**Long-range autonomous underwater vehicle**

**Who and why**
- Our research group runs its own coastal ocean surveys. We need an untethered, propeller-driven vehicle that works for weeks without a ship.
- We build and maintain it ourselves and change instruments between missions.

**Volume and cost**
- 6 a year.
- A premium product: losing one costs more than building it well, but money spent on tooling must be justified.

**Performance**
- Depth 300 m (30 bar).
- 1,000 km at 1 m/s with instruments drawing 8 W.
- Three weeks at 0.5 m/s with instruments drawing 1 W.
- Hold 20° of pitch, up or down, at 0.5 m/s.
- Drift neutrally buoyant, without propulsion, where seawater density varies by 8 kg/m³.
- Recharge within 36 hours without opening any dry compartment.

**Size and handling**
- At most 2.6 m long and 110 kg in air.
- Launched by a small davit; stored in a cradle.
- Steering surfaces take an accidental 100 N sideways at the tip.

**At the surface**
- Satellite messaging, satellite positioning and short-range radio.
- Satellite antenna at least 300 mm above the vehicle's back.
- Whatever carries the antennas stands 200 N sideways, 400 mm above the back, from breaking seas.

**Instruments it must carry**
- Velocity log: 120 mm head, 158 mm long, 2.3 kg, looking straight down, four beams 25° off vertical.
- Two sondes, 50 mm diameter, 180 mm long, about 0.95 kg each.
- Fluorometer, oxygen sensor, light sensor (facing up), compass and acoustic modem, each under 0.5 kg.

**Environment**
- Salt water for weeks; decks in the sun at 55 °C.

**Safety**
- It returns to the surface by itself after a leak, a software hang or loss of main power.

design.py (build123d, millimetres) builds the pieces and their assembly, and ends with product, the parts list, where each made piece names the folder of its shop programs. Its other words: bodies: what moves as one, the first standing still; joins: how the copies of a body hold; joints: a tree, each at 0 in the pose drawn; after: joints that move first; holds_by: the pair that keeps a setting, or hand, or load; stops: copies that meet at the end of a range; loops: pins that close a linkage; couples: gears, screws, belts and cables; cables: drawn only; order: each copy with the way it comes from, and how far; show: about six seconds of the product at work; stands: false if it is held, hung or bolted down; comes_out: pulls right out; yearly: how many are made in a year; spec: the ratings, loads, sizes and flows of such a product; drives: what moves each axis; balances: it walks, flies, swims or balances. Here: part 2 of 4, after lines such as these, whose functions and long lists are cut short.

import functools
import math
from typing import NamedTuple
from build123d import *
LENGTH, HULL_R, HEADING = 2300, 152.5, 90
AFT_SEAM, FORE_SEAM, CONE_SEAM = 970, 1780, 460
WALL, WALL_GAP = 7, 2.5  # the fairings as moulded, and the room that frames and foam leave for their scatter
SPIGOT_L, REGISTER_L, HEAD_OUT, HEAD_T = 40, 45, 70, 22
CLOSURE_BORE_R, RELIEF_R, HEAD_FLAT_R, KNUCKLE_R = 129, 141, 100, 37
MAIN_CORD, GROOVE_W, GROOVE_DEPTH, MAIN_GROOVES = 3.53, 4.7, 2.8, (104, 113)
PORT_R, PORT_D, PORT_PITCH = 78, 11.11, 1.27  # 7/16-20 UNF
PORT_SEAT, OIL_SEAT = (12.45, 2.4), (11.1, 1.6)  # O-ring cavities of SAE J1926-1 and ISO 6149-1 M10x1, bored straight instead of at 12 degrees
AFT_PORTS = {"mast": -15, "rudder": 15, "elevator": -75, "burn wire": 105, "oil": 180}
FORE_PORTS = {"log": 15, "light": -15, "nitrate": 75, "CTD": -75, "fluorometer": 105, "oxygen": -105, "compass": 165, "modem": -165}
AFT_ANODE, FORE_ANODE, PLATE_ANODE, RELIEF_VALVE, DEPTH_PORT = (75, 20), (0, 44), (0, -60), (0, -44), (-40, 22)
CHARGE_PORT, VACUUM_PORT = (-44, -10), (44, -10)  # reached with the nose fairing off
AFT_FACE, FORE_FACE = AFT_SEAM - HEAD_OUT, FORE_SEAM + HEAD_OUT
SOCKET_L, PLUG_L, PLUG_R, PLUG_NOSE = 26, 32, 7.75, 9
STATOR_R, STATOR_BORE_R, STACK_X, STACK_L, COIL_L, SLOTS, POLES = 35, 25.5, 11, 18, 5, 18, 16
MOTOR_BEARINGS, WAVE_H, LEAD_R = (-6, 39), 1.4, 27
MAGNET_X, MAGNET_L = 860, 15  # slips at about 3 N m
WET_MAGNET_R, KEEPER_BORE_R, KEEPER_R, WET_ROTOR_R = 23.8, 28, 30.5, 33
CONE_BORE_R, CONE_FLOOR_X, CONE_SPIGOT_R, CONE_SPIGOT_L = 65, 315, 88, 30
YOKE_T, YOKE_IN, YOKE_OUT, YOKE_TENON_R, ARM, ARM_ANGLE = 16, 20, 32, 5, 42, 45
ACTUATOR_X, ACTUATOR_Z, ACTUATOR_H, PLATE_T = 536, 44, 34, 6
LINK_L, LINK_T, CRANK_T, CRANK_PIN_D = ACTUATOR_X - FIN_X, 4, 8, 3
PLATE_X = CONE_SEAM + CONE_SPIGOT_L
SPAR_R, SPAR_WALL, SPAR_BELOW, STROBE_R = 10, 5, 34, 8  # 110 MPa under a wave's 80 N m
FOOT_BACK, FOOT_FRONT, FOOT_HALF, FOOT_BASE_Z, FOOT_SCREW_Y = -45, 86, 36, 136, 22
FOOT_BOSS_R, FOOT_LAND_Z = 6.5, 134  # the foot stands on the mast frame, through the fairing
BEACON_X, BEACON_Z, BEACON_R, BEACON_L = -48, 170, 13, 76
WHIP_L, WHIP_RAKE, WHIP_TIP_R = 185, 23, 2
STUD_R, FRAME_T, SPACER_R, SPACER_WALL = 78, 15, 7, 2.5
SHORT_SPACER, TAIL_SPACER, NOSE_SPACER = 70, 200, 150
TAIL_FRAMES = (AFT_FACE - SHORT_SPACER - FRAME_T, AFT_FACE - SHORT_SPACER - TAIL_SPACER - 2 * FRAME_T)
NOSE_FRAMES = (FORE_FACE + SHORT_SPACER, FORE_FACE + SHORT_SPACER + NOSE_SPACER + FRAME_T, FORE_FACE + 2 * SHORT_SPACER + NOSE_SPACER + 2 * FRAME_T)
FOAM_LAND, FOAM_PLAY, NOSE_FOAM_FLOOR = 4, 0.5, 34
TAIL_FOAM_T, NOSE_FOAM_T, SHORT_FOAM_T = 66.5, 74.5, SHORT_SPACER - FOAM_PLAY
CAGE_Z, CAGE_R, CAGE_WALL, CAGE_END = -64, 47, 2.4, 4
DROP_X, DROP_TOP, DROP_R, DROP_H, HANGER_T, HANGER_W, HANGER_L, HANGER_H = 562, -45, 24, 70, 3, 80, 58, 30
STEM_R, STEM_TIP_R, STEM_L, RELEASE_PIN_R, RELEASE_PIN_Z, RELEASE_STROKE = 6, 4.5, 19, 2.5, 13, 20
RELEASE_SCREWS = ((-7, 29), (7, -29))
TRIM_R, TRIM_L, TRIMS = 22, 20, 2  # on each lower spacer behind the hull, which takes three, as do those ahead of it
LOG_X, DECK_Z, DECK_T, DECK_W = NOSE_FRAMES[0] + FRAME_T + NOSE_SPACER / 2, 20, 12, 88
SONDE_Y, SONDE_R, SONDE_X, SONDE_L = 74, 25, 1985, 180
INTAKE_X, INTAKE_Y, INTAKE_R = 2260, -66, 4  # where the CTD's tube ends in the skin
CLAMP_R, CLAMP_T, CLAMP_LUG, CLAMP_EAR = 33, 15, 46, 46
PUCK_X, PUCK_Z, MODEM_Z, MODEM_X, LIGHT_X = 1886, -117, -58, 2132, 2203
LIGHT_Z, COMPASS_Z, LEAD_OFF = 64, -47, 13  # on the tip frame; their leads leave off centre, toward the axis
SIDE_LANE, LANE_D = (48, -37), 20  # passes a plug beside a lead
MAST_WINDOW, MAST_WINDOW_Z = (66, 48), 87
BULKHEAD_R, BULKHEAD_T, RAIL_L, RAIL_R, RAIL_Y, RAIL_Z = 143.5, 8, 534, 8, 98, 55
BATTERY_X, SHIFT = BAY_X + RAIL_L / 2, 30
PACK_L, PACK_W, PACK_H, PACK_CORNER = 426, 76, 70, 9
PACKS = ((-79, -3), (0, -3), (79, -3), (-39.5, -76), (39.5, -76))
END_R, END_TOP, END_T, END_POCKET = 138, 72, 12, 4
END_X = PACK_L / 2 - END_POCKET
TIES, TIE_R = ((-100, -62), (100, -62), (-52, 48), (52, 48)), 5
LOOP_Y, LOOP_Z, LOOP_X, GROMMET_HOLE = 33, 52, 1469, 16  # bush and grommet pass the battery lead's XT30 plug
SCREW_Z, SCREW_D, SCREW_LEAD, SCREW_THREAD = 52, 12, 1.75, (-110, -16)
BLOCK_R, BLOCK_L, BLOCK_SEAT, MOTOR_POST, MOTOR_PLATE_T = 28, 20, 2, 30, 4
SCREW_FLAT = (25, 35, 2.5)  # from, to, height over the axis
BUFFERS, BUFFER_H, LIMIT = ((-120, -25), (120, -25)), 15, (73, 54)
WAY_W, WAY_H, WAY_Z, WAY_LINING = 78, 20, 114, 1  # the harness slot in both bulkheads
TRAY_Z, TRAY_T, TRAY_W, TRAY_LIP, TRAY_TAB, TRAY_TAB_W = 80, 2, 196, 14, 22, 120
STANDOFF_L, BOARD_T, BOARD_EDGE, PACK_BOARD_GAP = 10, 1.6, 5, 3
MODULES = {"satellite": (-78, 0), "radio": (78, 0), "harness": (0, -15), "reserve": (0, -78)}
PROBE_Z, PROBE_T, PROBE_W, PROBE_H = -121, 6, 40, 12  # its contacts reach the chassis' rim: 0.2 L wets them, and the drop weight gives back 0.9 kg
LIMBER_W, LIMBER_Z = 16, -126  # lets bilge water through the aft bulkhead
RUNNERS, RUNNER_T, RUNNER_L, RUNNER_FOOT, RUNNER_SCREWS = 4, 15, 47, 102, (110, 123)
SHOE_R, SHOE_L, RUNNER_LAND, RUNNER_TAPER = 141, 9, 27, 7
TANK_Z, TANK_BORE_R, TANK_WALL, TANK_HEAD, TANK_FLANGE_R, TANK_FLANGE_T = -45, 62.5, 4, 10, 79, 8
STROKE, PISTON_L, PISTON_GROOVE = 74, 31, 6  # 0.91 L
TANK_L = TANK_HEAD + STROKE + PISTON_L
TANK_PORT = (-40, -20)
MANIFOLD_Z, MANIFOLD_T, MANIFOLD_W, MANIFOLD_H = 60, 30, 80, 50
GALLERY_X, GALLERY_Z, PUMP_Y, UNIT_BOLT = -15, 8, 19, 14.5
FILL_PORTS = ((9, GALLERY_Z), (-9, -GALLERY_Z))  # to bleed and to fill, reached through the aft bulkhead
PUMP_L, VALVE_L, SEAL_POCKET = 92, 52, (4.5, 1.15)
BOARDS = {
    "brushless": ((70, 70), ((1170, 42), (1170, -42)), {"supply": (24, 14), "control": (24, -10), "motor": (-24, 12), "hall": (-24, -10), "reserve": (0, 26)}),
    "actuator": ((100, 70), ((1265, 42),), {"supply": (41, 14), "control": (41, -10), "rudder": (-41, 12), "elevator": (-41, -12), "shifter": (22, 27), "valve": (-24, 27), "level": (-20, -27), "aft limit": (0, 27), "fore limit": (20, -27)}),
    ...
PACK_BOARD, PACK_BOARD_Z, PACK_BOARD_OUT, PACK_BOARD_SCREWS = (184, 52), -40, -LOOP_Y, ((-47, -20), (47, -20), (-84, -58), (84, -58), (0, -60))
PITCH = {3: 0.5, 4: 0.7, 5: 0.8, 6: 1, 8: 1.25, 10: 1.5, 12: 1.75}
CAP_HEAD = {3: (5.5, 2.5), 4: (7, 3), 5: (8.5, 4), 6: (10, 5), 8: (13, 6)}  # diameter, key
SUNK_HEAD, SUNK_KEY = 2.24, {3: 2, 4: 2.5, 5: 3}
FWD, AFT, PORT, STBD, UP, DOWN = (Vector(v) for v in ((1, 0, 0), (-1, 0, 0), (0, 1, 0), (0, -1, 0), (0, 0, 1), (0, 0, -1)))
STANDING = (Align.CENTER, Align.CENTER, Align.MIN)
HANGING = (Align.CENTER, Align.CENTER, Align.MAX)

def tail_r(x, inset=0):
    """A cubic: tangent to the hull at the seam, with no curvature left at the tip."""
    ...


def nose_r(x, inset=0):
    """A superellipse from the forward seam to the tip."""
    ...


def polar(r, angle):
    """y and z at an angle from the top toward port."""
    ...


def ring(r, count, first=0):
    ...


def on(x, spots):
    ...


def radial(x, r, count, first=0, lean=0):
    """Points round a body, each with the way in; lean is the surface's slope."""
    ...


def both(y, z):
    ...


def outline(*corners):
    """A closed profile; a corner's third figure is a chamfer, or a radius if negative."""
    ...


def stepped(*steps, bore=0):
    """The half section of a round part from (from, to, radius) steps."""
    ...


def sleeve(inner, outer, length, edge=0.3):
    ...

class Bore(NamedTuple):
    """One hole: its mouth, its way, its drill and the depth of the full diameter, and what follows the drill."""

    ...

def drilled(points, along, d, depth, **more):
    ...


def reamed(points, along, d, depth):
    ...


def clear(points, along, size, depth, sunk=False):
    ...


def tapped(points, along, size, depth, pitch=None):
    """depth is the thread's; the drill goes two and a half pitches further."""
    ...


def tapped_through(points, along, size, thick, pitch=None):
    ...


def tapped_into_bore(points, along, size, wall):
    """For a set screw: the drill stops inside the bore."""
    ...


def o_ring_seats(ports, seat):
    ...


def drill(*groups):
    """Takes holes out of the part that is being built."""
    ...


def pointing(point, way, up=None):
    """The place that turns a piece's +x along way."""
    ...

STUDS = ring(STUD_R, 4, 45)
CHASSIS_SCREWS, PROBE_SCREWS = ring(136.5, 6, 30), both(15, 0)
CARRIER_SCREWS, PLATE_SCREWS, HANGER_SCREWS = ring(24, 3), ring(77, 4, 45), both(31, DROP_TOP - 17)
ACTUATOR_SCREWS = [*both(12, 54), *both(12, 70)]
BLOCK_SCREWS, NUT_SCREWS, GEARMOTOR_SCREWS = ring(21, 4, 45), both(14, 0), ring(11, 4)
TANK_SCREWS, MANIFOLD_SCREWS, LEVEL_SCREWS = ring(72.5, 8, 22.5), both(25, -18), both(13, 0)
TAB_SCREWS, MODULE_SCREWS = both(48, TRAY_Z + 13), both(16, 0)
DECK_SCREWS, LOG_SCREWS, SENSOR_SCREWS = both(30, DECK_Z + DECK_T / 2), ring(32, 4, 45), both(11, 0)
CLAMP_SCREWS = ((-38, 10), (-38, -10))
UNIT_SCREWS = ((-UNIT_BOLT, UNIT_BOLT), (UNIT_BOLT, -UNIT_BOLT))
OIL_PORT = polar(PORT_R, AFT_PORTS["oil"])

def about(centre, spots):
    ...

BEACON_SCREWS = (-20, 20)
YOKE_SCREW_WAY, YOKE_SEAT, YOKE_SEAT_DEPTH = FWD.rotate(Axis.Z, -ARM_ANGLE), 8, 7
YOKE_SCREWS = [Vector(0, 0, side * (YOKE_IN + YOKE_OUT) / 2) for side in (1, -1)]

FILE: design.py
YOKE_HOLES = {
    "seats": drilled([(p + way * (YOKE_SEAT + YOKE_SEAT_DEPTH), -way) for p in YOKE_SCREWS for way in (YOKE_SCREW_WAY, -YOKE_SCREW_WAY)], None, 7.5, YOKE_SEAT_DEPTH, flat=True),
    "screws": drilled([p + YOKE_SCREW_WAY * YOKE_SEAT for p in YOKE_SCREWS], -YOKE_SCREW_WAY, 4.1, 2 * YOKE_SEAT + 1),
    "stocks": reamed([(0, 0, YOKE_OUT)], DOWN, 2 * YOKE_TENON_R, 2 * YOKE_OUT + 2),
    "link": tapped([(ARM, 0, YOKE_OUT)], DOWN, 4, 8.5),
}


def yoke_plan():
    web, back, toe = ARM - 6, ARM + 6, -9
    return Plane.XZ * outline(
        (toe, YOKE_IN, -2), (toe, YOKE_OUT, -2), (back, YOKE_OUT, -2), (back, -YOKE_OUT, -2), (toe, -YOKE_OUT, -2), (toe, -YOKE_IN, -2), (web, -YOKE_IN, -8), (web, YOKE_IN, -8))


def make_yoke():
    """Joins two stocks round the propeller shaft, and is their tiller."""
    with BuildPart() as yoke:
        extrude(yoke_plan(), YOKE_T / 2, both=True)
        for holes in YOKE_HOLES.values():
            drill(holes)
    return yoke.part


LINK_HOLES = reamed([(0, 0, LINK_T), (LINK_L, 0, LINK_T)], DOWN, 5.03, LINK_T + 2)


def make_link():
    with BuildPart() as link:
        with BuildSketch():
            with Locations((LINK_L / 2, 0)):
                SlotCenterToCenter(LINK_L, 12)
        extrude(amount=LINK_T)
        drill(LINK_HOLES)
    return link.part


CRANK_HUB_R = 10
CRANK_HOLES = {
    "shaft": reamed([(0, 0, CRANK_T)], DOWN, 8, CRANK_T + 2),
    "link": tapped_through([(ARM, 0, CRANK_T)], DOWN, 4, CRANK_T),
    "pin": reamed([(0, CRANK_HUB_R, CRANK_T / 2)], STBD, CRANK_PIN_D, 2 * CRANK_HUB_R + 2),
}


def make_crank():
    with BuildPart() as crank:
        with BuildSketch():
            with Locations((ARM / 2, 0)):
                SlotCenterToCenter(ARM, 12)
            Circle(CRANK_HUB_R)
            fillet(vertices().filter_by(lambda v: 0 < v.X < CRANK_HUB_R), 6)
        extrude(amount=CRANK_T)
        for holes in CRANK_HOLES.values():
            drill(holes)
    return crank.part


ACTUATOR_PLATE_HOLES = {
    "cone": clear(on(PLATE_T, PLATE_SCREWS), AFT, 5, PLATE_T),
    "actuators": clear(on(0, ACTUATOR_SCREWS + [(-z, y) for y, z in ACTUATOR_SCREWS]), FWD, 4, PLATE_T, sunk=True),
    "anode": tapped_through(on(PLATE_T, [PLATE_ANODE]), AFT, 6, PLATE_T),
}


def make_actuator_plate():
    with BuildPart() as plate:
        with BuildSketch(Plane.YZ):
            Circle(CONE_SPIGOT_R - 1)
            RectangleRounded(2 * ACTUATOR_Z + 2, 2 * ACTUATOR_Z + 2, 6, mode=Mode.SUBTRACT)
        extrude(amount=PLATE_T)
        drill(*ACTUATOR_PLATE_HOLES.values())
    return plate.part


# ================================================================ flooded frames, foam and weights
def frame_r(x):
    return math.floor(2 * ((tail_r(x, WALL) if x < AFT_SEAM else nose_r(x + FRAME_T, WALL)) - WALL_GAP)) / 2


def rounds(spots, r):
    with Locations(*spots):
        Circle(r, mode=Mode.SUBTRACT)


def aft_ports(*names):
    return [polar(PORT_R, AFT_PORTS[n]) for n in names]


STUD_HOLES = clear(on(FRAME_T, STUDS), AFT, 8, FRAME_T)
MAST_FRAME_HOLES = {
    "studs": STUD_HOLES,
    "foot": tapped_through(on(FRAME_T / 2, both(FOOT_SCREW_Y, FOOT_LAND_Z)), DOWN, 5, FOOT_LAND_Z - MAST_WINDOW_Z - MAST_WINDOW[1] / 2),
}


def make_mast_frame():
    with BuildPart() as frame:
        with BuildSketch(Plane.YZ):
            Circle(frame_r(TAIL_FRAMES[0]))
            rounds([(0, 0)], 24)
            rounds(aft_ports("elevator", "burn wire"), 11)
            rounds([OIL_PORT], 6.3)  # the bladder's neck
            rounds([*both(108, 25), *both(92, -68)], 14)  # the bays flood through these
            with Locations((0, MAST_WINDOW_Z)):
                RectangleRounded(*MAST_WINDOW, 6, mode=Mode.SUBTRACT)
            with Locations((0, FOOT_LAND_Z)):
                Rectangle(2 * SPAR_R, 2 * (FOOT_LAND_Z - MAST_WINDOW_Z), mode=Mode.SUBTRACT)  # way for the mast's plug
                Rectangle(HULL_R, 20, align=(Align.CENTER, Align.MIN), mode=Mode.SUBTRACT)  # land for the foot
        extrude(amount=FRAME_T)
        drill(*MAST_FRAME_HOLES.values())
    return frame.part


CAGE_PEG = (0, CAGE_Z - CAGE_R + 5)
BEARING_FRAME_HOLES = {
    "studs": STUD_HOLES,
    "carrier": tapped_through(on(0, CARRIER_SCREWS), FWD, 3, FRAME_T),
    "hanger": tapped_through(on(0, HANGER_SCREWS), FWD, 4, FRAME_T),
    "peg": drilled(on(FRAME_T, [CAGE_PEG]), AFT, 6.5, FRAME_T + 1),
}
TAIL_LEADS = aft_ports("rudder", "elevator", "burn wire")


def make_bearing_frame():
    with BuildPart() as frame:
        with BuildSketch(Plane.YZ):
            Circle(frame_r(TAIL_FRAMES[1]))
            rounds([(0, 0)], 20)
            rounds([*TAIL_LEADS, (0, CAGE_Z - 6)], 11)
        extrude(amount=FRAME_T)
        drill(*BEARING_FRAME_HOLES.values())
    return frame.part


def lane_ports(*names):
    return [polar(PORT_R, FORE_PORTS[n]) for n in names]


PUCK_LEAD = (56, -100)
DECK_HOLES_IN_FRAME = clear(on(0, DECK_SCREWS), FWD, 5, FRAME_T)
PORT_FRAME_HOLES = {
    "studs": STUD_HOLES,
    "deck": DECK_HOLES_IN_FRAME,
    "puck": clear(on(FRAME_T, about((0, PUCK_Z), SENSOR_SCREWS)), AFT, 4, FRAME_T),
}


def make_port_frame():
    """First frame of the nose: the sensors' plugs pass through it."""
    with BuildPart() as frame:
        with BuildSketch(Plane.YZ):
            Circle(frame_r(NOSE_FRAMES[0]))
            rounds(lane_ports(*FORE_PORTS), 11)
            rounds([(0, -18)], 28)
            rounds([CHARGE_PORT, VACUUM_PORT], 11)
            rounds([*both(*PUCK_LEAD), *both(110, 45)], 11)
        extrude(amount=FRAME_T)
        drill(*PORT_FRAME_HOLES.values())
    return frame.part


SONDE_FRAME_HOLES = {
    "studs": STUD_HOLES,
    "deck": clear(on(FRAME_T, DECK_SCREWS), AFT, 5, FRAME_T),
    "clamps": tapped_through(on(FRAME_T, [(side * (SONDE_Y + y), z) for side in (1, -1) for y, z in CLAMP_SCREWS]), AFT, 4, FRAME_T),
    "modem": clear(on(0, about((0, MODEM_Z), SENSOR_SCREWS)), FWD, 4, FRAME_T),
    "lanes": drilled(on(FRAME_T, both(*SIDE_LANE)), AFT, LANE_D, FRAME_T + 1),
}


def make_sonde_frame():
    with BuildPart() as frame:
        with BuildSketch(Plane.YZ):
            Circle(frame_r(NOSE_FRAMES[1]))
            rounds(both(SONDE_Y, 0), SONDE_R + 0.5)
            rounds([(0, 50), (0, -8)], 11)
        extrude(amount=FRAME_T)
        drill(*SONDE_FRAME_HOLES.values())
    return frame.part


TIP_FRAME_HOLES = {
    "studs": STUD_HOLES,
    "sensors": clear(on(0, [p for z in (0, LIGHT_Z, COMPASS_Z) for p in about((0, z), SENSOR_SCREWS)]), FWD, 4, FRAME_T),
}


def make_tip_frame():
    """The three sensors' plugs go through the keyhole's eye, and their leads lie in its slot."""
    with BuildPart() as frame:
        with BuildSketch(Plane.YZ):
            Circle(frame_r(NOSE_FRAMES[2]))
            rounds(both(INTAKE_Y, 0), 16)  # for the CTD's intake, and to flood
            with Locations((0, (LIGHT_Z + COMPASS_Z) / 2)):
                SlotCenterToCenter(LIGHT_Z - COMPASS_Z - 2 * LEAD_OFF, 11, rotation=90, mode=Mode.SUBTRACT)
            rounds([(0, LIGHT_Z / 2)], 11)
        extrude(amount=FRAME_T)
        drill(*TIP_FRAME_HOLES.values())
    return frame.part


DECK_HOLES = {
    "ends": tapped(on(-NOSE_SPACER / 2, both(30, DECK_T / 2)), FWD, 5, 12) + tapped(on(NOSE_SPACER / 2, both(30, DECK_T / 2)), AFT, 5, 12),
    "log": clear([(x, y, DECK_T) for x, y in LOG_SCREWS], DOWN, 5, DECK_T, sunk=True),
}


def make_deck():
    """The velocity log hangs under it."""
    with BuildPart() as deck:
        with BuildSketch():
            RectangleRounded(NOSE_SPACER, DECK_W, 3)
            rounds([(0, 0)], 13)
        extrude(amount=DECK_T)
        drill(*DECK_HOLES.values())
    return deck.part


CLAMP_SLIT, CLAMP_LUG_W, CLAMP_SCREW_Z = 3, 24, -38
SONDE_CLAMP_HOLES = {
    "frame": clear(on(CLAMP_T / 2, CLAMP_SCREWS), AFT, 4, CLAMP_T),
    "clear": clear([(0, CLAMP_LUG_W / 2, CLAMP_SCREW_Z)], STBD, 4, (CLAMP_LUG_W - CLAMP_SLIT) / 2 - 0.5),
    "thread": tapped_through([(0, -CLAMP_LUG_W / 2, CLAMP_SCREW_Z)], PORT, 4, (CLAMP_LUG_W - CLAMP_SLIT) / 2 + 0.1),
}


def make_sonde_clamp():
    """A slit collar with an ear for the frame."""
    with BuildPart() as clamp:
        with BuildSketch(Plane.YZ):
            Circle(CLAMP_R)
            with Locations((-CLAMP_EAR / 2, 0)):
                RectangleRounded(CLAMP_EAR, 34, 5)
            with Locations((0, -CLAMP_LUG / 2)):
                RectangleRounded(CLAMP_LUG_W, CLAMP_LUG, 2)
            fillet(vertices().filter_by(lambda v: abs(math.hypot(v.X, v.Y) - CLAMP_R) < 0.01 and (v.X < -1 or v.Y < -1)), 4.5)
            Circle(SONDE_R + 0.05, mode=Mode.SUBTRACT)
            with Locations((0, -CLAMP_LUG)):
                Rectangle(CLAMP_SLIT, CLAMP_LUG + 4, mode=Mode.SUBTRACT)
        extrude(amount=CLAMP_T / 2, both=True)
        for holes in SONDE_CLAMP_HOLES.values():
            drill(holes)
    return clamp.part


def spacer(length):
    """Of laminate, which makes no cell in the sea with studs and trim weights."""
    with BuildPart() as tube:
        revolve(stepped((0, length, SPACER_R), bore=SPACER_R - SPACER_WALL), Axis.X)
    return tube.part


def make_short_spacer():
    return spacer(SHORT_SPACER)


def make_tail_spacer():
    return spacer(TAIL_SPACER)


def make_nose_spacer():
    return spacer(NOSE_SPACER)


class Slab(NamedTuple):
    """A slab of buoyancy foam: station, thickness, underside, tunnels (half width, height, corner) open below, and holes (y, z, diameter)."""

    x: float
    thick: float
    floor: float
    tunnels: tuple
    holes: tuple

    @property
    def radii(self):
        """Aft and forward; the taper ends in a short land at the large end."""
        if self.x < AFT_SEAM:
            return [round(tail_r(x, WALL) - WALL_GAP, 1) for x in (self.x, self.x + self.thick - FOAM_LAND)]
        return [round(nose_r(x, WALL) - WALL_GAP, 1) for x in (self.x + FOAM_LAND, self.x + self.thick)]


# Foam and trim weights make the vehicle neutral and level in seawater, with bladder and battery at mid-travel: 101.3 kg and 98.8 L. A weight is 0.15 kg in the sea.
ON_SPACERS = tuple((y, z, 2 * SPACER_R + FOAM_PLAY) for y, z in STUDS if z > 0)
BAY_HOLES = (*ON_SPACERS, *((y, z, 22) for y, z in STUDS if z < 0), *((y, z, 20) for y, z in TAIL_LEADS))
BAY_TUNNELS = ((12, 12, 11), (CAGE_R + 2, CAGE_Z + CAGE_R + 2, CAGE_R + 1))
TAIL_SLABS = [Slab(TAIL_FRAMES[1] + FRAME_T + FOAM_PLAY / 2 + k * TAIL_FOAM_T, TAIL_FOAM_T, floor, BAY_TUNNELS, BAY_HOLES) for k, floor in enumerate((-96, -106, -114))]
NOSE_SLABS = [
    Slab(NOSE_FRAMES[0] + FRAME_T + FOAM_PLAY, NOSE_FOAM_T, NOSE_FOAM_FLOOR, ((30, 86, 11),), ON_SPACERS),
    Slab(LOG_X, NOSE_FOAM_T, -86, ((16, 82, 11), (64, NOSE_FOAM_FLOOR, 11)), (*ON_SPACERS, *((y, z, 2 * SONDE_R + 2) for y, z in both(SONDE_Y, 0)))),
    Slab(NOSE_FRAMES[1] + FRAME_T + FOAM_PLAY / 2, SHORT_FOAM_T, NOSE_FOAM_FLOOR, ((20, 72, 11),), ON_SPACERS),
    Slab(FORE_FACE + FOAM_PLAY / 2, SHORT_FOAM_T, NOSE_FOAM_FLOOR, ((33, 88, 11),), ON_SPACERS)]


def slab_cut(slab):
    """What is open under the slab."""
    with BuildSketch() as cut:
        with Locations((0, slab.floor - HULL_R)):
            Rectangle(3 * HULL_R, 2 * HULL_R)
        for half, high, corner in slab.tunnels:
            with Locations((0, high - HULL_R)):
                RectangleRounded(2 * half, 2 * HULL_R, corner)
    return cut.sketch


def foam_slab(slab):
    """Follows the fairing and threads on the two upper spacers."""
    aft, fore = slab.radii
    land = (slab.thick - FOAM_LAND, fore) if fore > aft else (FOAM_LAND, aft)
    with BuildPart() as foam:
        revolve(Rot(-90, 0, 0) * outline((0, 0), (0, aft), land, (slab.thick, fore), (slab.thick, 0)), Axis.X)
        with BuildSketch(Plane.YZ.offset(-1)):
            add(slab_cut(slab))
            for y, z, d in slab.holes:
                with Locations((y, z)):
                    Circle(d / 2)
        extrude(amount=slab.thick + 2, mode=Mode.SUBTRACT)
    return foam.part


def make_aft_tail_foam():
    return foam_slab(TAIL_SLABS[0])


def make_mid_tail_foam():
    return foam_slab(TAIL_SLABS[1])


def make_fore_tail_foam():
    return foam_slab(TAIL_SLABS[2])


def make_aft_nose_foam():
    return foam_slab(NOSE_SLABS[0])


def make_mid_nose_foam():
    return foam_slab(NOSE_SLABS[1])


def make_fore_nose_foam():
    return foam_slab(NOSE_SLABS[2])


def make_plug_foam():
    return foam_slab(NOSE_SLABS[3])


BLADDER_NECK = (0, OIL_PORT[1] - CAGE_Z)


def make_bladder_cage():
    """From its closed end aft; the diamond windows print without support."""
    length, bore = TAIL_SPACER - 0.3, CAGE_R - CAGE_WALL
    with BuildPart() as cage:
        revolve(outline((0, 0), (0, CAGE_R, 0.4), (-length, CAGE_R), (-length, bore), (-CAGE_END, bore), (-CAGE_END, 0)), Axis.X)
        windows = [Plane(p, x_dir=FWD, z_dir=way) for x in (-35, -80, -125, -165) for p, way in radial(x, CAGE_R + 1, 6, 30)]
        with BuildSketch(*windows):
            Polygon((-14, 0), (0, -10), (14, 0), (0, 10), align=None)
        extrude(amount=6, mode=Mode.SUBTRACT)
        peg = CAGE_PEG[1] - CAGE_Z
        extrude(Plane.XZ * outline((-length, -bore - 1), (-length, peg + 3.5), (-length + 3, peg + 3.5), (-length + 12, -bore - 1)), 4, both=True)
        with Locations(Plane((-length, 0, peg), z_dir=AFT)):
            Cylinder(3, 6, align=STANDING)
        drill(drilled(on(0, [BLADDER_NECK]), AFT, 12.6, CAGE_END + 1))
    return cage.part


HANGER_REACH = TAIL_FRAMES[1] - DROP_X
HANGER_HOLES = {
    "frame": clear(on(-HANGER_T, about((0, -DROP_TOP), HANGER_SCREWS)), FWD, 4, HANGER_T),
    "stem": drilled([(-HANGER_REACH, 0, HANGER_T)], DOWN, 2 * STEM_R + 0.5, HANGER_T + 1),
    "release": clear([(x - HANGER_REACH, y, 0) for x, y in RELEASE_SCREWS], UP, 4, HANGER_T),
}


def make_hanger():
    """Bent bracket under which the drop weight hangs; its origin is on the frame's face, level with the weight's top."""
    t = HANGER_T
    with BuildPart() as hanger:
        extrude(Plane.XZ * outline((0, t, -2 * t), (-HANGER_L, t), (-HANGER_L, 0), (-t, 0, -t), (-t, t - HANGER_H), (0, t - HANGER_H)), HANGER_W / 2, both=True)
        drill(*HANGER_HOLES.values())
    return hanger.part


DROP_WEIGHT_HOLES = drilled([(0.15 - RELEASE_PIN_Z, STEM_R, 0)], STBD, 2 * RELEASE_PIN_R + 0.3, 2 * STEM_R + 1)


def make_drop_weight():
    """Along x from its top; it hangs on the release pin by the eye in its stem, whose taper can't jam when the vehicle is pitched."""
    with BuildPart() as weight:
        revolve(outline((-STEM_L, 0), (-STEM_L, STEM_TIP_R, 0.5), (0, STEM_R), (0, DROP_R, 1), (DROP_H, DROP_R, 2), (DROP_H, 0)), Axis.X)
        drill(DROP_WEIGHT_HOLES)
    return weight.part


TRIM_BORE_R = SPACER_R + 0.25
TRIM_HOLES = tapped_into_bore([(TRIM_L / 2, 0, -TRIM_R)], UP, 6, TRIM_R - SPACER_R + 0.5)


def make_trim_weight():
    """Slips sideways onto a spacer."""
    with BuildPart() as weight:
        revolve(sleeve(TRIM_BORE_R, TRIM_R, TRIM_L, 1), Axis.X)
        Box(TRIM_L, TRIM_R, 2 * TRIM_BORE_R, align=(Align.MIN, Align.MIN, Align.CENTER), mode=Mode.SUBTRACT)
        drill(TRIM_HOLES)
    return weight.part


# ================================================================ chassis and battery shifter
RAILS = both(RAIL_Y, RAIL_Z)
RAIL_PILOT_R, RAIL_PILOT_L = 6, 6


def bulkhead_plan(radius):
    with BuildSketch() as plan:
        Circle(radius)
        with Locations((0, WAY_Z)):
            SlotOverall(WAY_W, WAY_H, mode=Mode.SUBTRACT)
    return plan.sketch


def bulkhead_holes(face, along):
    """What both bulkheads have, from the face toward the battery."""
    return {
        "rails": reamed(on(face, RAILS), along, 2 * RAIL_PILOT_R, BULKHEAD_T + 2),
        "tray": tapped_through(on(face, TAB_SCREWS), along, 4, BULKHEAD_T),
        "buffers": tapped_through(on(face, BUFFERS), along, 4, BULKHEAD_T),
        "limit": tapped_through(on(face, [LIMIT]), along, 8, BULKHEAD_T, 1),
        "probe": tapped_through(on(BULKHEAD_T, about((0, PROBE_Z), PROBE_SCREWS)), AFT, 3, BULKHEAD_T),
    }


AFT_BULKHEAD_HOLES = bulkhead_holes(BULKHEAD_T, AFT) | {
    "closure": clear(on(BULKHEAD_T, CHASSIS_SCREWS), AFT, 5, BULKHEAD_T),
    "tank": tapped_through(on(BULKHEAD_T, about((0, TANK_Z), TANK_SCREWS)), AFT, 6, BULKHEAD_T),
    "manifold": clear(on(BULKHEAD_T, about((0, MANIFOLD_Z), MANIFOLD_SCREWS)), AFT, 5, BULKHEAD_T),
    "level": clear(on(BULKHEAD_T, about((0, TANK_Z), LEVEL_SCREWS)), AFT, 3, BULKHEAD_T),
}


def make_aft_bulkhead():
    with BuildPart() as bulkhead:
        with BuildSketch(Plane.YZ):
            add(bulkhead_plan(BULKHEAD_R))
            with Locations((0, -BULKHEAD_R)):
                SlotOverall(2 * (BULKHEAD_R + LIMBER_Z), LIMBER_W, rotation=90, mode=Mode.SUBTRACT)
            rounds(about((0, MANIFOLD_Z), FILL_PORTS), 8.5)
            rounds([(0, TANK_Z)], 6)  # the level sensor's lead
            rounds(both(38, TANK_Z - 12), 8)  # vent the room behind the piston
            rounds(both(100, 8), 16)
        extrude(amount=BULKHEAD_T)
        drill(*AFT_BULKHEAD_HOLES.values())
    return bulkhead.part


FORE_BULKHEAD_HOLES = bulkhead_holes(0, FWD) | {
    "pilot": reamed([(0, 0, SCREW_Z)], FWD, 25, BULKHEAD_T + 2),
    "block": tapped_through(on(0, about((0, SCREW_Z), BLOCK_SCREWS)), FWD, 4, BULKHEAD_T),
    "modules": clear(on(0, [p for centre in MODULES.values() for p in about(centre, MODULE_SCREWS)]), FWD, 3, BULKHEAD_T, sunk=True),
    "runners": clear(on(0, [p for r in RUNNER_SCREWS for p in ring(r, RUNNERS, 45)]), FWD, 4, BULKHEAD_T, sunk=True),
}


def make_fore_bulkhead():
    """No larger than the battery's plates, so that only its runners touch the tube."""
    with BuildPart() as bulkhead:
        with BuildSketch(Plane.YZ):
            add(bulkhead_plan(END_R))
        extrude(amount=BULKHEAD_T)
        drill(*FORE_BULKHEAD_HOLES.values())
    return bulkhead.part


RUNNER_HOLES = tapped([(0, r, 0) for r in RUNNER_SCREWS], FWD, 4, 14)


def make_runner():
    """Its shoe carries the chassis on the bench and through the tube; the fore closure lifts it by its taper and holds it in its bore. y is from the hull's axis."""
    shoe, land = (round(math.sqrt(r**2 - RUNNER_T**2 / 4), 1) for r in (SHOE_R, CLOSURE_BORE_R - 0.2))
    with BuildPart() as runner:
        extrude(outline(
            (0, RUNNER_FOOT), (0, shoe, -1), (SHOE_L - 5, shoe, -2), (SHOE_L, shoe - 7), (SHOE_L, land), (RUNNER_LAND, land, -20), (RUNNER_L, land - RUNNER_TAPER, -2),
            (RUNNER_L, land - 2 * RUNNER_TAPER, -2), (RUNNER_LAND, RUNNER_FOOT, -10)), RUNNER_T / 2, both=True)
        drill(RUNNER_HOLES)
    return runner.part


RAIL_HOLES = tapped([(-RAIL_PILOT_L, 0, 0)], FWD, 6, 14) + tapped([(RAIL_L + RAIL_PILOT_L, 0, 0)], AFT, 6, 14)


def make_rail():
    pilot, run = RAIL_PILOT_R - 0.015, RAIL_R - 0.02
    with BuildPart() as rail:
        revolve(outline(
            (-RAIL_PILOT_L, 0), (-RAIL_PILOT_L, pilot, 0.5), (0, pilot), (0, run, 0.5), (RAIL_L, run, 0.5), (RAIL_L, pilot),
            (RAIL_L + RAIL_PILOT_L, pilot, 0.5), (RAIL_L + RAIL_PILOT_L, 0)), Axis.X)
        drill(RAIL_HOLES)
    return rail.part


END_PLATE_HOLES = {
    "bushes": reamed(on(0, RAILS), FWD, 2 * RAIL_R + 2, END_T + 2),
    "ties": clear(on(END_T, TIES), AFT, 6, END_T),
    "nut": reamed([(0, 0, SCREW_Z)], FWD, 18, END_T + 2),
    "nut screws": tapped_through(on(END_T, about((0, SCREW_Z), NUT_SCREWS)), AFT, 4, END_T),
    "board": tapped(on(END_T, PACK_BOARD_SCREWS), AFT, 3, 5),
    "loop": reamed(on(END_T, both(LOOP_Y, LOOP_Z)), AFT, 2 * RAIL_R + 2, END_T + 2),
}


def end_plate_plan():
    with BuildSketch() as plan:
        Circle(END_R)
        with Locations((0, END_TOP + END_R)):
            Rectangle(3 * END_R, 2 * END_R, mode=Mode.SUBTRACT)
        fillet(vertices().group_by(Axis.Y)[-1], 10)
        with Locations(*PACKS):
            RectangleRounded(PACK_W - 22, PACK_H - 20, 10, mode=Mode.SUBTRACT)  # the packs' leads come through
    return plan.sketch


def make_end_plate():
    """One at each end of the battery, with a pocket for each pack."""
    with BuildPart() as plate:
        extrude(Plane.YZ * end_plate_plan(), END_T, dir=FWD)
        with BuildSketch(Plane.YZ):
            with Locations(*PACKS):
                RectangleRounded(PACK_W + 0.4, PACK_H + 0.4, PACK_CORNER)
        extrude(amount=END_POCKET, mode=Mode.SUBTRACT)
        drill(*END_PLATE_HOLES.values())
    return plate.part


TIE_HOLES = tapped([(-END_X, 0, 0)], FWD, 6, 15) + tapped([(END_X, 0, 0)], AFT, 6, 15)


def make_tie_rod():
    with BuildPart() as rod:
        revolve(outline((-END_X, 0), (-END_X, TIE_R, 0.5), (END_X, TIE_R, 0.5), (END_X, 0)), Axis.X)
        drill(TIE_HOLES)
    return rod.part


LOCK_THREAD, LOCK_SPACER = (BLOCK_SEAT + 14, BLOCK_SEAT + 21), 1.5


def make_lead_screw():
    """From the fore bulkhead's front face: M12 for the nut, collar, two 608 seats, M8x1 for the lock nut, end for the coupling."""
    (tip, run_out), (lock, tail), (start, end, height), r = SCREW_THREAD, LOCK_THREAD, SCREW_FLAT, SCREW_D / 2
    with BuildPart() as screw:
        revolve(outline(
            (tip, 0), (tip, r, 1.2), (run_out, r), (run_out, 4.7), (run_out + 4, 4.7), (run_out + 4, r), (BLOCK_SEAT, r, 0.3), (BLOCK_SEAT, 4), (tail, 4, 0.7),
            (tail, 2.99), (end, 2.99, 0.4), (end, 0)), Axis.X)
        with Locations((end, 0, height)):
            Box(2 * (end - start), 8, 2, align=STANDING, mode=Mode.SUBTRACT)
    return screw.part


NUT_FLANGE_T, NUT_L = 5, 22
LEAD_NUT_HOLES = clear(on(NUT_FLANGE_T, NUT_SCREWS), AFT, 4, NUT_FLANGE_T)


def make_lead_nut():
    back = NUT_FLANGE_T - NUT_L
    with BuildPart() as nut:
        revolve(outline((back, SCREW_D / 2), (back, 8.97, 0.5), (0, 8.97), (0, 19, 0.3), (NUT_FLANGE_T, 19, 0.5), (NUT_FLANGE_T, SCREW_D / 2)), Axis.X)
        drill(LEAD_NUT_HOLES)
    return nut.part


BLOCK_HOLES = clear(on(BLOCK_L, BLOCK_SCREWS), AFT, 4, BLOCK_L)
BLOCK_GROOVE = (BLOCK_SEAT + 14, 1.1, 11.5)  # DIN 472, 22


def make_bearing_block():
    groove, wide, deep = BLOCK_GROOVE
    with BuildPart() as block:
        revolve(outline(
            (-6, 9), (-6, 12.485, 0.5), (0, 12.485), (0, BLOCK_R, 0.5), (BLOCK_L, BLOCK_R, 0.5), (BLOCK_L, 11, 0.5), (groove + wide, 11), (groove + wide, deep), (groove, deep), (groove, 11),
            (BLOCK_SEAT, 11), (BLOCK_SEAT, 9)), Axis.X)  # two 608, H7
        drill(BLOCK_HOLES)
    return block.part


MOTOR_PLATE_HOLES = {
    "posts": clear(on(MOTOR_PLATE_T, BLOCK_SCREWS), AFT, 4, MOTOR_PLATE_T),
    "motor": clear(on(0, GEARMOTOR_SCREWS), FWD, 3, MOTOR_PLATE_T),
    "pilot": reamed([(0, 0, 0)], FWD, 14, MOTOR_PLATE_T + 2),
}


def make_motor_plate():
    with BuildPart() as plate:
        with BuildSketch(Plane.YZ):
            RectangleRounded(44, 44, 7)
        extrude(amount=MOTOR_PLATE_T)
        drill(*MOTOR_PLATE_HOLES.values())
    return plate.part


def board_corners(size):
    return [(sx * (size[0] / 2 - BOARD_EDGE), sy * (size[1] / 2 - BOARD_EDGE)) for sx in (-1, 1) for sy in (-1, 1)]


BOARD_POSTS = [p for size, places, _ in BOARDS.values() for centre in places for p in about(centre, board_corners(size))]
TRAY_HOLES = {
    "posts": drilled([(x - BATTERY_X, y, TRAY_T) for x, y in BOARD_POSTS], DOWN, 4.2, TRAY_T + 1),
    "tabs": [h for side in (1, -1) for h in clear(on(side * (RAIL_L / 2 - TRAY_T), about((0, -TRAY_Z), TAB_SCREWS)), FWD * side, 4, TRAY_T)],
}
TRAY_LIP_L = RAIL_L - 24


def make_tray():
    """Folded sheet that carries the boards: two lips for stiffness, two tabs for the bulkheads."""
    t = TRAY_T
    channel = lambda half, high: outline((-half, high), (-half, 0, -2 * t), (half, 0, -2 * t), (half, high), (half - t, high), (half - t, t, -t), (t - half, t, -t), (t - half, high))
    with BuildPart() as tray:
        extrude(Plane.YZ * channel(TRAY_W / 2, TRAY_LIP), TRAY_LIP_L / 2, both=True)
        extrude(Plane.XZ * channel(RAIL_L / 2, TRAY_TAB), TRAY_TAB_W / 2, both=True)
        with Locations((LOOP_X - BATTERY_X, LOOP_Y, 0)):
            Cylinder(GROMMET_HOLE / 2, 3 * t, mode=Mode.SUBTRACT)  # for the battery cable's grommet
        drill(*TRAY_HOLES.values())
    return tray.part


def board(size, holes):
    with BuildPart() as bare:
        with BuildSketch():
            RectangleRounded(*size, 3)
            rounds(holes, 1.6)
        extrude(amount=BOARD_T)
    return bare.part


def tray_board(name):
    return board(BOARDS[name][0], board_corners(BOARDS[name][0]))


def make_brushless_driver():
    return tray_board("brushless")


def make_actuator_driver():
    return tray_board("actuator")


def make_emergency_board():
    return tray_board("emergency")


def make_power_board():
    return tray_board("power")


def make_main_board():
    return tray_board("main")


def make_pack_board():
    return board(PACK_BOARD, about((0, -PACK_BOARD_Z), PACK_BOARD_SCREWS))


# ================================================================ buoyancy engine
RESERVOIR_PORT = tapped_through(on(-TANK_L, [TANK_PORT]), FWD, 10, TANK_HEAD, 1)
RESERVOIR_HOLES = {
    "flange": clear(on(-TANK_FLANGE_T, TANK_SCREWS), FWD, 6, TANK_FLANGE_T),
    "seat": o_ring_seats(RESERVOIR_PORT, OIL_SEAT),
    "port": RESERVOIR_PORT,
}


def make_reservoir():
    """From its open end aft. Should the piston land with the return valve open at depth, it bears the sea's 30 bar: 4.6 kN a screw."""
    wall, floor = TANK_BORE_R + TANK_WALL, TANK_HEAD - TANK_L
    with BuildPart() as tank:
        revolve(outline(
            (-TANK_L, 0), (-TANK_L, wall, 1), (-TANK_FLANGE_T, wall), (-TANK_FLANGE_T, TANK_FLANGE_R, 0.5), (0, TANK_FLANGE_R, 0.5), (0, TANK_BORE_R + 0.8), (-3, TANK_BORE_R),
            (floor, TANK_BORE_R), (floor, 0)), Axis.X)
        for holes in RESERVOIR_HOLES.values():
            drill(holes)
    return tank.part


PISTON_CROWN, PISTON_HOLLOW_R, PISTON_PLAY = 11, 28, 0.25  # acetal grows 0.15 a side on a hot deck
PISTON_HOLES = tapped([(PISTON_CROWN, 0, 0)], AFT, 3, 7)  # for the end of the level sensor's wire


def make_piston():
    """From its crown forward; the level sensor stands in its hollow when the reservoir is full."""
    r, root = TANK_BORE_R - PISTON_PLAY, TANK_BORE_R - GROOVE_DEPTH
    with BuildPart() as piston:
        revolve(outline(
            (0, 0), (0, r, 1), (PISTON_GROOVE, r), (PISTON_GROOVE, root), (PISTON_GROOVE + GROOVE_W, root), (PISTON_GROOVE + GROOVE_W, r), (PISTON_L, r, 0.5),
            (PISTON_L, PISTON_HOLLOW_R, 0.5), (PISTON_CROWN, PISTON_HOLLOW_R, -3), (PISTON_CROWN, 0)), Axis.X)
        drill(PISTON_HOLES)
    return piston.part


OIL_WAYS = [(y, z) for y in (-PUMP_Y, PUMP_Y) for z in (-GALLERY_Z, GALLERY_Z)]
CHECK_PORT, CHECK_R, CHECK_L = (-PUMP_Y, GALLERY_Z), 2.75, 8
GALLERIES = [h._replace(depth=MANIFOLD_W / 2 + PUMP_Y + 4) for side in (1, -1) for h in tapped([(GALLERY_X, side * MANIFOLD_W / 2, side * GALLERY_Z)], STBD * side, 10, 10, 1)]

FILL_HOLES = tapped(on(0, FILL_PORTS), AFT, 10, 10, 1)
MANIFOLD_HOLES = {
    "seats": o_ring_seats(GALLERIES + FILL_HOLES, OIL_SEAT),
    "galleries": GALLERIES,
    "fill": FILL_HOLES,
    "seals": drilled(on(-MANIFOLD_T, OIL_WAYS), FWD, 2 * SEAL_POCKET[0], SEAL_POCKET[1], flat=True),
    "ways": reamed(on(-MANIFOLD_T, OIL_WAYS), FWD, 2 * CHECK_R, MANIFOLD_T + GALLERY_X - 1),
    "units": tapped(on(-MANIFOLD_T, [p for y in (-PUMP_Y, PUMP_Y) for p in about((y, 0), UNIT_SCREWS)]), FWD, 3, 7),
    "bulkhead": tapped(on(0, MANIFOLD_SCREWS), AFT, 5, 10),
}


def make_manifold():
    """Two galleries: the lower to the reservoir, the upper to the bladder. The pump and the return valve each bridge them.

    With the piston home and the valve open, the air is drawn off at the upper plug and 0.9 L of oil is metered in at the lower.
    """
    with BuildPart() as manifold:
        with BuildSketch(Plane.YZ):
            RectangleRounded(MANIFOLD_W, MANIFOLD_H, 3)
        extrude(amount=-MANIFOLD_T)
        for holes in MANIFOLD_HOLES.values():
            drill(holes)
    return manifold.part


# ================================================================ standard parts
def hexagon(across):
    return RegularPolygon(across / 2, 6, major_radius=False)


@functools.cache
def screw(kind, size, length):
    """ISO 4762 "cap", ISO 10642 "sunk" or ISO 4026 "set"; the shank points to -z."""
    r, tip = size / 2, 0.1 * size
    with BuildPart() as part:
        if kind == "cap":
            (head, key), top = CAP_HEAD[size], size
            upper = [(r, 0), (head / 2, 0), (head / 2, size, 0.1 * size), (0, size)]
        elif kind == "sunk":
            head, key, top = SUNK_HEAD * size, SUNK_KEY[size], 0
            upper = [(r, r - head / 2), (head / 2, 0), (0, 0)]
        else:
            key, top, upper = size / 2, 0, [(r, 0), (0, 0)]
        revolve(Plane.XZ * outline((0, -length), (r, -length, tip), *upper), Axis.Z)
        with BuildSketch(Plane.XY.offset(top)):
            hexagon(key)
        extrude(amount=-0.45 * size, mode=Mode.SUBTRACT)
    return part.part


@functools.cache
def nut(size, across, high):
    with BuildPart() as part:
        with BuildSketch():
            hexagon(across)
            Circle(size / 2, mode=Mode.SUBTRACT)
        extrude(amount=high)
    return part.part


def make_lock_nut():
    with BuildPart() as part:  # ISO 7040 M8
        add(nut(8, 13, 6.8))
        revolve(Plane.XZ * outline((4, 6.8), (6.1, 6.8), (6.1, 9.2, 0.9), (4, 9.2)), Axis.Z)
    return part.part


@functools.cache
def washer(bore, outside, thick):
    """Also a spacer or a clinch standoff; it stands on z = 0."""
    with BuildPart() as part:
        Cylinder(outside / 2, thick, align=STANDING)
        Cylinder(bore / 2, thick, align=STANDING, mode=Mode.SUBTRACT)
    return part.part


@functools.cache
def dowel(d, length):
    with BuildPart() as part:
        Cylinder(d / 2, length, align=STANDING)
        chamfer(part.edges().filter_by(GeomType.CIRCLE), 0.3)
    return part.part


@functools.cache
def stud(d, length):
    with BuildPart() as part:
        Cylinder(d / 2, length, align=HANGING)
    return part.part


@functools.cache
def o_ring(bore, cord):
    with BuildPart() as part:
        Torus((bore + cord) / 2, cord / 2)
    return part.part


BEARINGS = {"608": (8, 22, 7, 12.5), "6001": (12, 28, 8, 17.1), "6002": (15, 32, 9, 22)}  # bore, outside, width, inner ring


@functools.cache
def bearing(name, outer):
    bore, outside, wide, race = BEARINGS[name]
    with BuildPart() as part:
        revolve(Rot(0, -90, 0) * (sleeve(race / 2 + 0.1, outside / 2, wide) if outer else sleeve(bore / 2, race / 2, wide)), Axis.Z)
    return part.part


def bore_circlip(groove, thick, lug, back, hole, gap):
    """DIN 472, sprung into its groove."""
    outer = groove / 2
    reach, across = outer - lug + hole, gap / 2 + hole
    turn = math.asin(across / reach)
    with BuildPart() as clip:
        with BuildSketch() as flat:
            Circle(outer + back)
            with Locations((0, -0.2 * back)):
                Circle(outer - 0.8 * back, mode=Mode.SUBTRACT)  # the ring thins toward its lugs
            with Locations(Rot(0, 0, math.degrees(turn))), Locations((-gap / 4, -outer)):
                Rectangle(2 * hole + gap / 2, 2 * lug)
            mirror(about=Plane.YZ)
            Circle(outer, mode=Mode.INTERSECT)
            Rectangle(gap, 2 * outer, align=(Align.CENTER, Align.MAX), mode=Mode.SUBTRACT)
            fillet(flat.vertices(), 0.2 * back)
            rounds(both(across, -reach * math.cos(turn)), hole / 2)
        extrude(amount=thick)
    return clip.part


def shaft_circlip(groove, thick, lug, back, hole, wide, gap):
    """DIN 471, sprung into its groove."""
    inner, across = groove / 2, gap / 2 + wide / 2
    with BuildPart() as clip:
        with BuildSketch() as flat:
            with Locations((0, 0.2 * back)):
                Circle(inner + 0.8 * back)
            with Locations(*both(across, -0.6 * inner)):
                Rectangle(wide, inner + lug, align=(Align.CENTER, Align.MAX))
            Circle(inner + lug, mode=Mode.INTERSECT)
            Circle(inner, mode=Mode.SUBTRACT)
            Rectangle(gap, inner + 2 * lug, align=(Align.CENTER, Align.MAX), mode=Mode.SUBTRACT)
            fillet(flat.vertices(), 0.15 * back)
            rounds(both(across, -math.sqrt((inner + lug - hole) ** 2 - across**2)), hole / 2)
        extrude(amount=thick)
    return clip.part


def make_rail_bush():
    """Its flange stands on z = 0."""
    with BuildPart() as bush:
        revolve(Plane.XZ * outline((RAIL_R, 1 - END_T), (RAIL_R + 0.54, 1 - END_T), (RAIL_R + 1, 1.8 - END_T), (RAIL_R + 1, 0), (12, 0), (12, 1, -0.2), (RAIL_R, 1, 0.3)), Axis.Z)
    return bush.part


def make_wave_washer():
    with BuildPart() as part:  # at its working height
        add(washer(23, 28, WAVE_H))
        for z, first in ((0.3, 0), (-0.3, 60)):
            with Locations((0, 0, z)), PolarLocations(13, 3, first):
                Box(8, 10, WAVE_H, align=STANDING, mode=Mode.SUBTRACT)
    return part.part


def round_unit(*steps, bore=0):
    """A bought part that is round about x, from (from, to, radius) steps."""
    with BuildPart() as part:
        revolve(stepped(*steps, bore=bore), Axis.X)
    return part.part


def sockets(spots, x, way, size, depth):
    """Tapped holes of a bought unit."""
    return [Bore(p, way, size, depth, flat=True, pitch=PITCH[size]) for p in on(x, spots)]


def make_eye_bolt():
    with BuildPart() as eye:  # DIN 580 M8
        revolve(stepped((-13, 0, 4), (0, 6, 10)), Axis.X)
        with Locations((18, 0, 0)):
            Torus(14, 4)
    return eye.part


# ================================================================ bought units; along x unless said
def make_stator():
    """With its coils and the Hall board."""
    with BuildPart() as stator:
        revolve(stepped((0, STACK_L, STATOR_R), bore=STATOR_BORE_R), Axis.X)
        with BuildSketch(Plane.YZ.offset(-COIL_L)):
            with PolarLocations(29.8, SLOTS):
                RectangleRounded(6, 8.4, 2)
        extrude(amount=STACK_L + 2 * COIL_L)
        revolve(stepped((STACK_L + COIL_L, STACK_L + COIL_L + 1.6, 32), bore=26), Axis.X)
    return stator.part


def poled(inner, outer, length, poles, inside=False):
    with BuildPart() as rotor:
        revolve(sleeve(inner, outer, length), Axis.X)
        with BuildSketch(Plane.YZ):
            with PolarLocations(inner if inside else outer, poles):
                Rectangle(2, 0.6)
        extrude(amount=length, mode=Mode.SUBTRACT)
    return rotor.part


def make_outer_magnets():
    with BuildPart() as magnets:
        add(poled(WET_MAGNET_R, KEEPER_BORE_R, MAGNET_L, 8, inside=True))
        revolve(stepped((MAGNET_L, MAGNET_L + 3, KEEPER_R), bore=WET_MAGNET_R), Axis.X)  # potting, which seals the keeper in
    return magnets.part


def seal_ring(seat):
    """The step that a fitting's own O-ring makes, squeezed into its port."""
    return 0.1 - seat[1], 0, seat[0] / 2 - 0.02


def port_fitting(*outside, inside=(), thread=HEAD_T - 2, across=19):
    """A fitting in a 7/16-20 port: hexagon on x = 0, O-ring and thread toward -x."""
    ring_step = seal_ring(PORT_SEAT)
    with BuildPart() as fitting:
        revolve(stepped(*inside, (-thread, ring_step[0], PORT_D / 2), ring_step, (0, 6, 7), *outside), Axis.X)
        with BuildSketch(Plane.YZ):
            hexagon(across)
        extrude(amount=6)
    return fitting.part


def keyed_nose(length, key):
    """A plug's nose, or the recess for it, from x = 0 toward -x."""
    with BuildPart() as nose:
        with BuildSketch(Plane.YZ):
            Circle(4.5)
            with Locations((0, 4.5)):
                Rectangle(key, key + 0.4, mode=Mode.SUBTRACT)
        extrude(amount=-length)
    return nose.part


def plug_recess(place):
    add(place * keyed_nose(PLUG_NOSE + 1, 2), mode=Mode.SUBTRACT)


def make_bulkhead_connector():
    with BuildPart() as connector:
        add(port_fitting((6, SOCKET_L, PLUG_R), thread=HEAD_T + 2))
        plug_recess(Pos(SOCKET_L, 0, 0))
    return connector.part


def make_wet_plug():
    with BuildPart() as plug:
        revolve(outline((0, 0), (0, PLUG_R), (PLUG_L - 12, PLUG_R), (PLUG_L, 4), (PLUG_L, 0)), Axis.X)
        add(keyed_nose(PLUG_NOSE, 2.2))
    return plug.part


MAST_SOCKET_L, MAST_SOCKET_STEM = 14, 12


def make_mast_socket():
    """Its stem is bonded into the spar's lower end."""
    with BuildPart() as body:
        revolve(stepped((-MAST_SOCKET_STEM, 0, SPAR_R - SPAR_WALL - 0.1), (0, MAST_SOCKET_L, PLUG_R)), Axis.X)
        plug_recess(Pos(MAST_SOCKET_L, 0, 0))
    return body.part


def oil_fitting(*outside):
    """M10x1 with its O-ring toward -x."""
    ring_step = seal_ring(OIL_SEAT)
    return round_unit((-OIL_THREAD, ring_step[0], 5), ring_step, *outside)


def make_fill_plug():
    with BuildPart() as plug:
        add(oil_fitting((0, 4, 7)))
        with BuildSketch(Plane.YZ.offset(4)):
            hexagon(5)
        extrude(amount=-4, mode=Mode.SUBTRACT)
    return plug.part


ELBOW_OUT, ELBOW_L, FILTER_OUT, TUBE_NUT_R, OIL_THREAD = 9, 20, 20, 4.5, 8


def elbow(out, r):
    """Its compression nut for a 6 tube is along +z."""
    with BuildPart() as fitting:
        add(oil_fitting((0, out + 5, r)))
        with Locations((out, 0, 0)):
            Cylinder(TUBE_NUT_R, ELBOW_L, align=STANDING)
    return fitting.part


def make_bladder():
    """Its neck is M12x1, with a compression nut."""
    with BuildPart() as bladder:
        revolve(outline((-190, 0), (-190, 44, -30), (0, 44, -12), (0, 0)), Axis.X)
        revolve(outline((-188, 0), (-188, 42, -28), (-2, 42, -10), (-2, 0)), Axis.X, mode=Mode.SUBTRACT)
        with Locations((0, *BLADDER_NECK)):
            add(round_unit((-2, 28, 6), (28, 42, TUBE_NUT_R)))
        drill(drilled(on(42, [BLADDER_NECK]), AFT, 2.4, 48))
    return bladder.part


ACTUATOR_BACK, ACTUATOR_FRONT, CRANK_Z = PLATE_X + PLATE_T - ACTUATOR_X, 46, YOKE_OUT - CRANK_T
ACTUATOR_MID = ACTUATOR_Z + ACTUATOR_H / 2
ACTUATOR_PORT = Vector(31, 22, ACTUATOR_MID)  # its socket faces sideways, and with its plug passes the tail ring
ACTUATOR_SOCKETS = sockets(ACTUATOR_SCREWS, ACTUATOR_BACK, FWD, 4, 9)


def make_actuator_case():
    """Its output is the z axis; heights are from the hull's axis."""
    with BuildPart() as case:
        with BuildSketch(Plane.YZ.offset(ACTUATOR_BACK)):
            with Locations((0, ACTUATOR_MID)):
                RectangleRounded(40, ACTUATOR_H, 5)
        extrude(amount=16 - ACTUATOR_BACK)
        with Locations((0, 0, ACTUATOR_MID)):
            add(round_unit((16, ACTUATOR_FRONT, 16)))
        add(pointing(ACTUATOR_PORT, PORT) * round_unit((-ACTUATOR_PORT.Y, 0, PLUG_R)))
        plug_recess(pointing(ACTUATOR_PORT, PORT))
        with Locations((0, 0, ACTUATOR_Z)):
            Cylinder(10, 5, align=HANGING)  # holds the rotary seal
        drill(ACTUATOR_SOCKETS, drilled([(0, 0, ACTUATOR_Z - 5)], UP, 8.1, 22, flat=True))
    return case.part


def make_actuator_output():
    with BuildPart() as shaft:
        with Locations((0, 0, CRANK_Z)):
            Cylinder(3.99, ACTUATOR_Z + 16.9 - CRANK_Z, align=STANDING)
        drill(drilled([(0, 4, CRANK_Z + CRANK_T / 2)], STBD, CRANK_PIN_D, 9))
    return shaft.part


SHOULDER_L = 4.5


def make_shoulder_screw():
    with BuildPart() as part:  # along z, from the face that its shoulder seats on
        revolve(Rot(0, -90, 0) * stepped((-7, 0, 2), (0, SHOULDER_L, 2.49), (SHOULDER_L, SHOULDER_L + 3.5, 4.5)), Axis.Z)
        with BuildSketch(Plane.XY.offset(SHOULDER_L + 3.5)):
            hexagon(2.5)
        extrude(amount=-2.5, mode=Mode.SUBTRACT)
    return part.part


BEACON_SOCKETS = [Bore(Vector(x, 0, -BEACON_R), UP, 3, 11, flat=True, pitch=PITCH[3]) for x in BEACON_SCREWS]


def make_beacon():
    """Recovery transmitter with its whip."""
    whip = Plane((BEACON_L / 2 - 7, 0, 0), z_dir=UP.rotate(Axis.Y, -WHIP_RAKE))
    with BuildPart() as beacon:
        revolve(outline((-BEACON_L / 2, 0), (-BEACON_L / 2, BEACON_R, -3), (BEACON_L / 2, BEACON_R, -3), (BEACON_L / 2, 0)), Axis.X)
        with Locations(whip):
            Cylinder(3, BEACON_R + 12, align=STANDING)
            Cylinder(1, WHIP_L, align=STANDING)
        with Locations(whip.offset(WHIP_L)):
            Sphere(WHIP_TIP_R)
        drill(BEACON_SOCKETS)
    return beacon.part


DIPOLE_L, STROBE_BASE, STROBE_L, HELIX_L = 170, 8, 60, 36


RELEASE_SOCKETS = [Bore(Vector(x, y, HANGER_T), UP, 4, 11, flat=True, pitch=PITCH[4]) for x, y in RELEASE_SCREWS]
RELEASE_PIN, RELEASE_HALF = (-12, 14), 38


def make_release_case():
    """On the hanger, over the weight's top. The burn wire holds the pin across the stem's socket against a spring."""
    with BuildPart() as case:
        with BuildSketch(Plane.XY.offset(HANGER_T)):
            RectangleRounded(24, 2 * RELEASE_HALF, 4)
        extrude(amount=STEM_L + 1)
        drill(RELEASE_SOCKETS, drilled([(0, 0, HANGER_T)], UP, 2 * STEM_R + 0.3, STEM_L - HANGER_T + 1, flat=True))
        with Locations(Plane((0, RELEASE_PIN[0], RELEASE_PIN_Z), z_dir=PORT)):
            Cylinder(RELEASE_PIN_R + 0.03, RELEASE_PIN[1] - RELEASE_PIN[0] + RELEASE_STROKE, align=STANDING, mode=Mode.SUBTRACT)
    return case.part


def make_release_pin():
    with BuildPart() as pin:
        with Locations(Plane((0, RELEASE_PIN[0], RELEASE_PIN_Z), z_dir=PORT)):
            add(dowel(2 * RELEASE_PIN_R, RELEASE_PIN[1] - RELEASE_PIN[0]))
    return pin.part


LOG_H, LOG_HEAD_R, LOG_HEAD_H = 158, 60, 40  # its face lies flush in the window
LOG_SOCKETS = sockets(LOG_SCREWS, 0, FWD, 5, 11)


def make_velocity_log():
    """From its lid toward its four transducers."""
    neck = LOG_H - LOG_HEAD_H
    with BuildPart() as log:
        revolve(outline((-24, 0), (-24, 8), (0, 8), (0, 42, 1), (neck, 42), (neck, LOG_HEAD_R, 2), (LOG_H - 22, LOG_HEAD_R), (LOG_H, 14), (LOG_H, 0)), Axis.X)
        beams = [(Vector(LOG_H - 11, *polar(37, a)), Vector(-math.cos(math.radians(25)), *polar(-math.sin(math.radians(25)), a))) for a in (45, 135, 225, 315)]
        drill(LOG_SOCKETS, drilled(beams, None, 36, 4, flat=True))
    return log.part


def make_sonde():
    """A 50 mm pressure case with its lead moulded in aft and its flow cell forward."""
    with BuildPart() as case:
        revolve(outline((-18, 0), (-18, 4), (0, 7), (0, SONDE_R, 1), (SONDE_L, SONDE_R, 2), (SONDE_L, 0)), Axis.X)
    return case.part


def make_ctd_sonde():
    """Its pump draws from outside the nose, and passes the water on to the nitrate sonde."""
    with BuildPart() as case:
        add(make_sonde())
        with Locations((0, SONDE_Y + INTAKE_Y, 0)):
            add(round_unit((SONDE_L, INTAKE_X - SONDE_X, INTAKE_R), bore=INTAKE_R - 1))
    return case.part


def face_mounted(*steps, across=()):
    """A sensor with two M4 holes in its aft face; across is a barrel (x, radius, from, to) along z."""
    with BuildPart() as sensor:
        revolve(stepped(*steps), Axis.X)
        if across:
            x, r, low, high = across
            with Locations((x, 0, low)):
                Cylinder(r, high - low, align=STANDING)
        drill(SENSOR_SOCKETS)
    return sensor.part


def make_light_sensor():
    """Its diffuser stands as high as lets the nose slide over it."""
    with BuildPart() as sensor:
        add(face_mounted((0, 14, 16), across=(LIGHT_X - NOSE_END, 14, -17, 24)))
        with Locations((LIGHT_X - NOSE_END, 0, 24)):
            Cylinder(9, 5, align=STANDING)
    return sensor.part


SENSOR_SOCKETS = sockets(SENSOR_SCREWS, 0, FWD, 4, 11.5)
MODULE_SOCKETS = sockets(MODULE_SCREWS, 0, FWD, 3, 9.5)
MODULE_SIZES = {"satellite": (16, 46, 60), "radio": (14, 52, 64), "harness": (20, 98, 24), "reserve": (40, 74, 38)}


def module(name):
    deep, wide, high = MODULE_SIZES[name]
    with BuildPart() as box:
        with BuildSketch(Plane.YZ):
            RectangleRounded(wide, high, 3)
        extrude(amount=deep)
        revolve(stepped((deep, deep + 5, 4)), Axis.X)
        drill(MODULE_SOCKETS)
    return box.part


HOOD_L, HOOD_FLANGE_T, JACK_SCREWS = 30, 4, both(42, 0)
JACK_SOCKETS = sockets(JACK_SCREWS, MODULE_SIZES["harness"][0], AFT, 3, 9.5)
HOOD_HOLES = clear(on(HOOD_FLANGE_T, JACK_SCREWS), AFT, 3, HOOD_FLANGE_T)


def d_shell(play):
    """D-subminiature, shell size 5."""
    top, bottom, half = 26.4 + play, 24.4 + play, 5.5 + play
    return outline((-bottom, -half, -2), (bottom, -half, -2), (top, half, -2), (-top, half, -2))


def make_harness_socket():
    """On the fore bulkhead, 50 inside the tube's mouth: all leads of the fore closure part here."""
    deep, wide, high = MODULE_SIZES["harness"]
    with BuildPart() as box:
        with BuildSketch(Plane.YZ):
            RectangleRounded(wide, high, 1.5)
        extrude(amount=deep)
        extrude(Plane.YZ.offset(deep) * d_shell(0.1), 6.5, dir=AFT, mode=Mode.SUBTRACT)
        drill(MODULE_SOCKETS, JACK_SOCKETS)
    return box.part
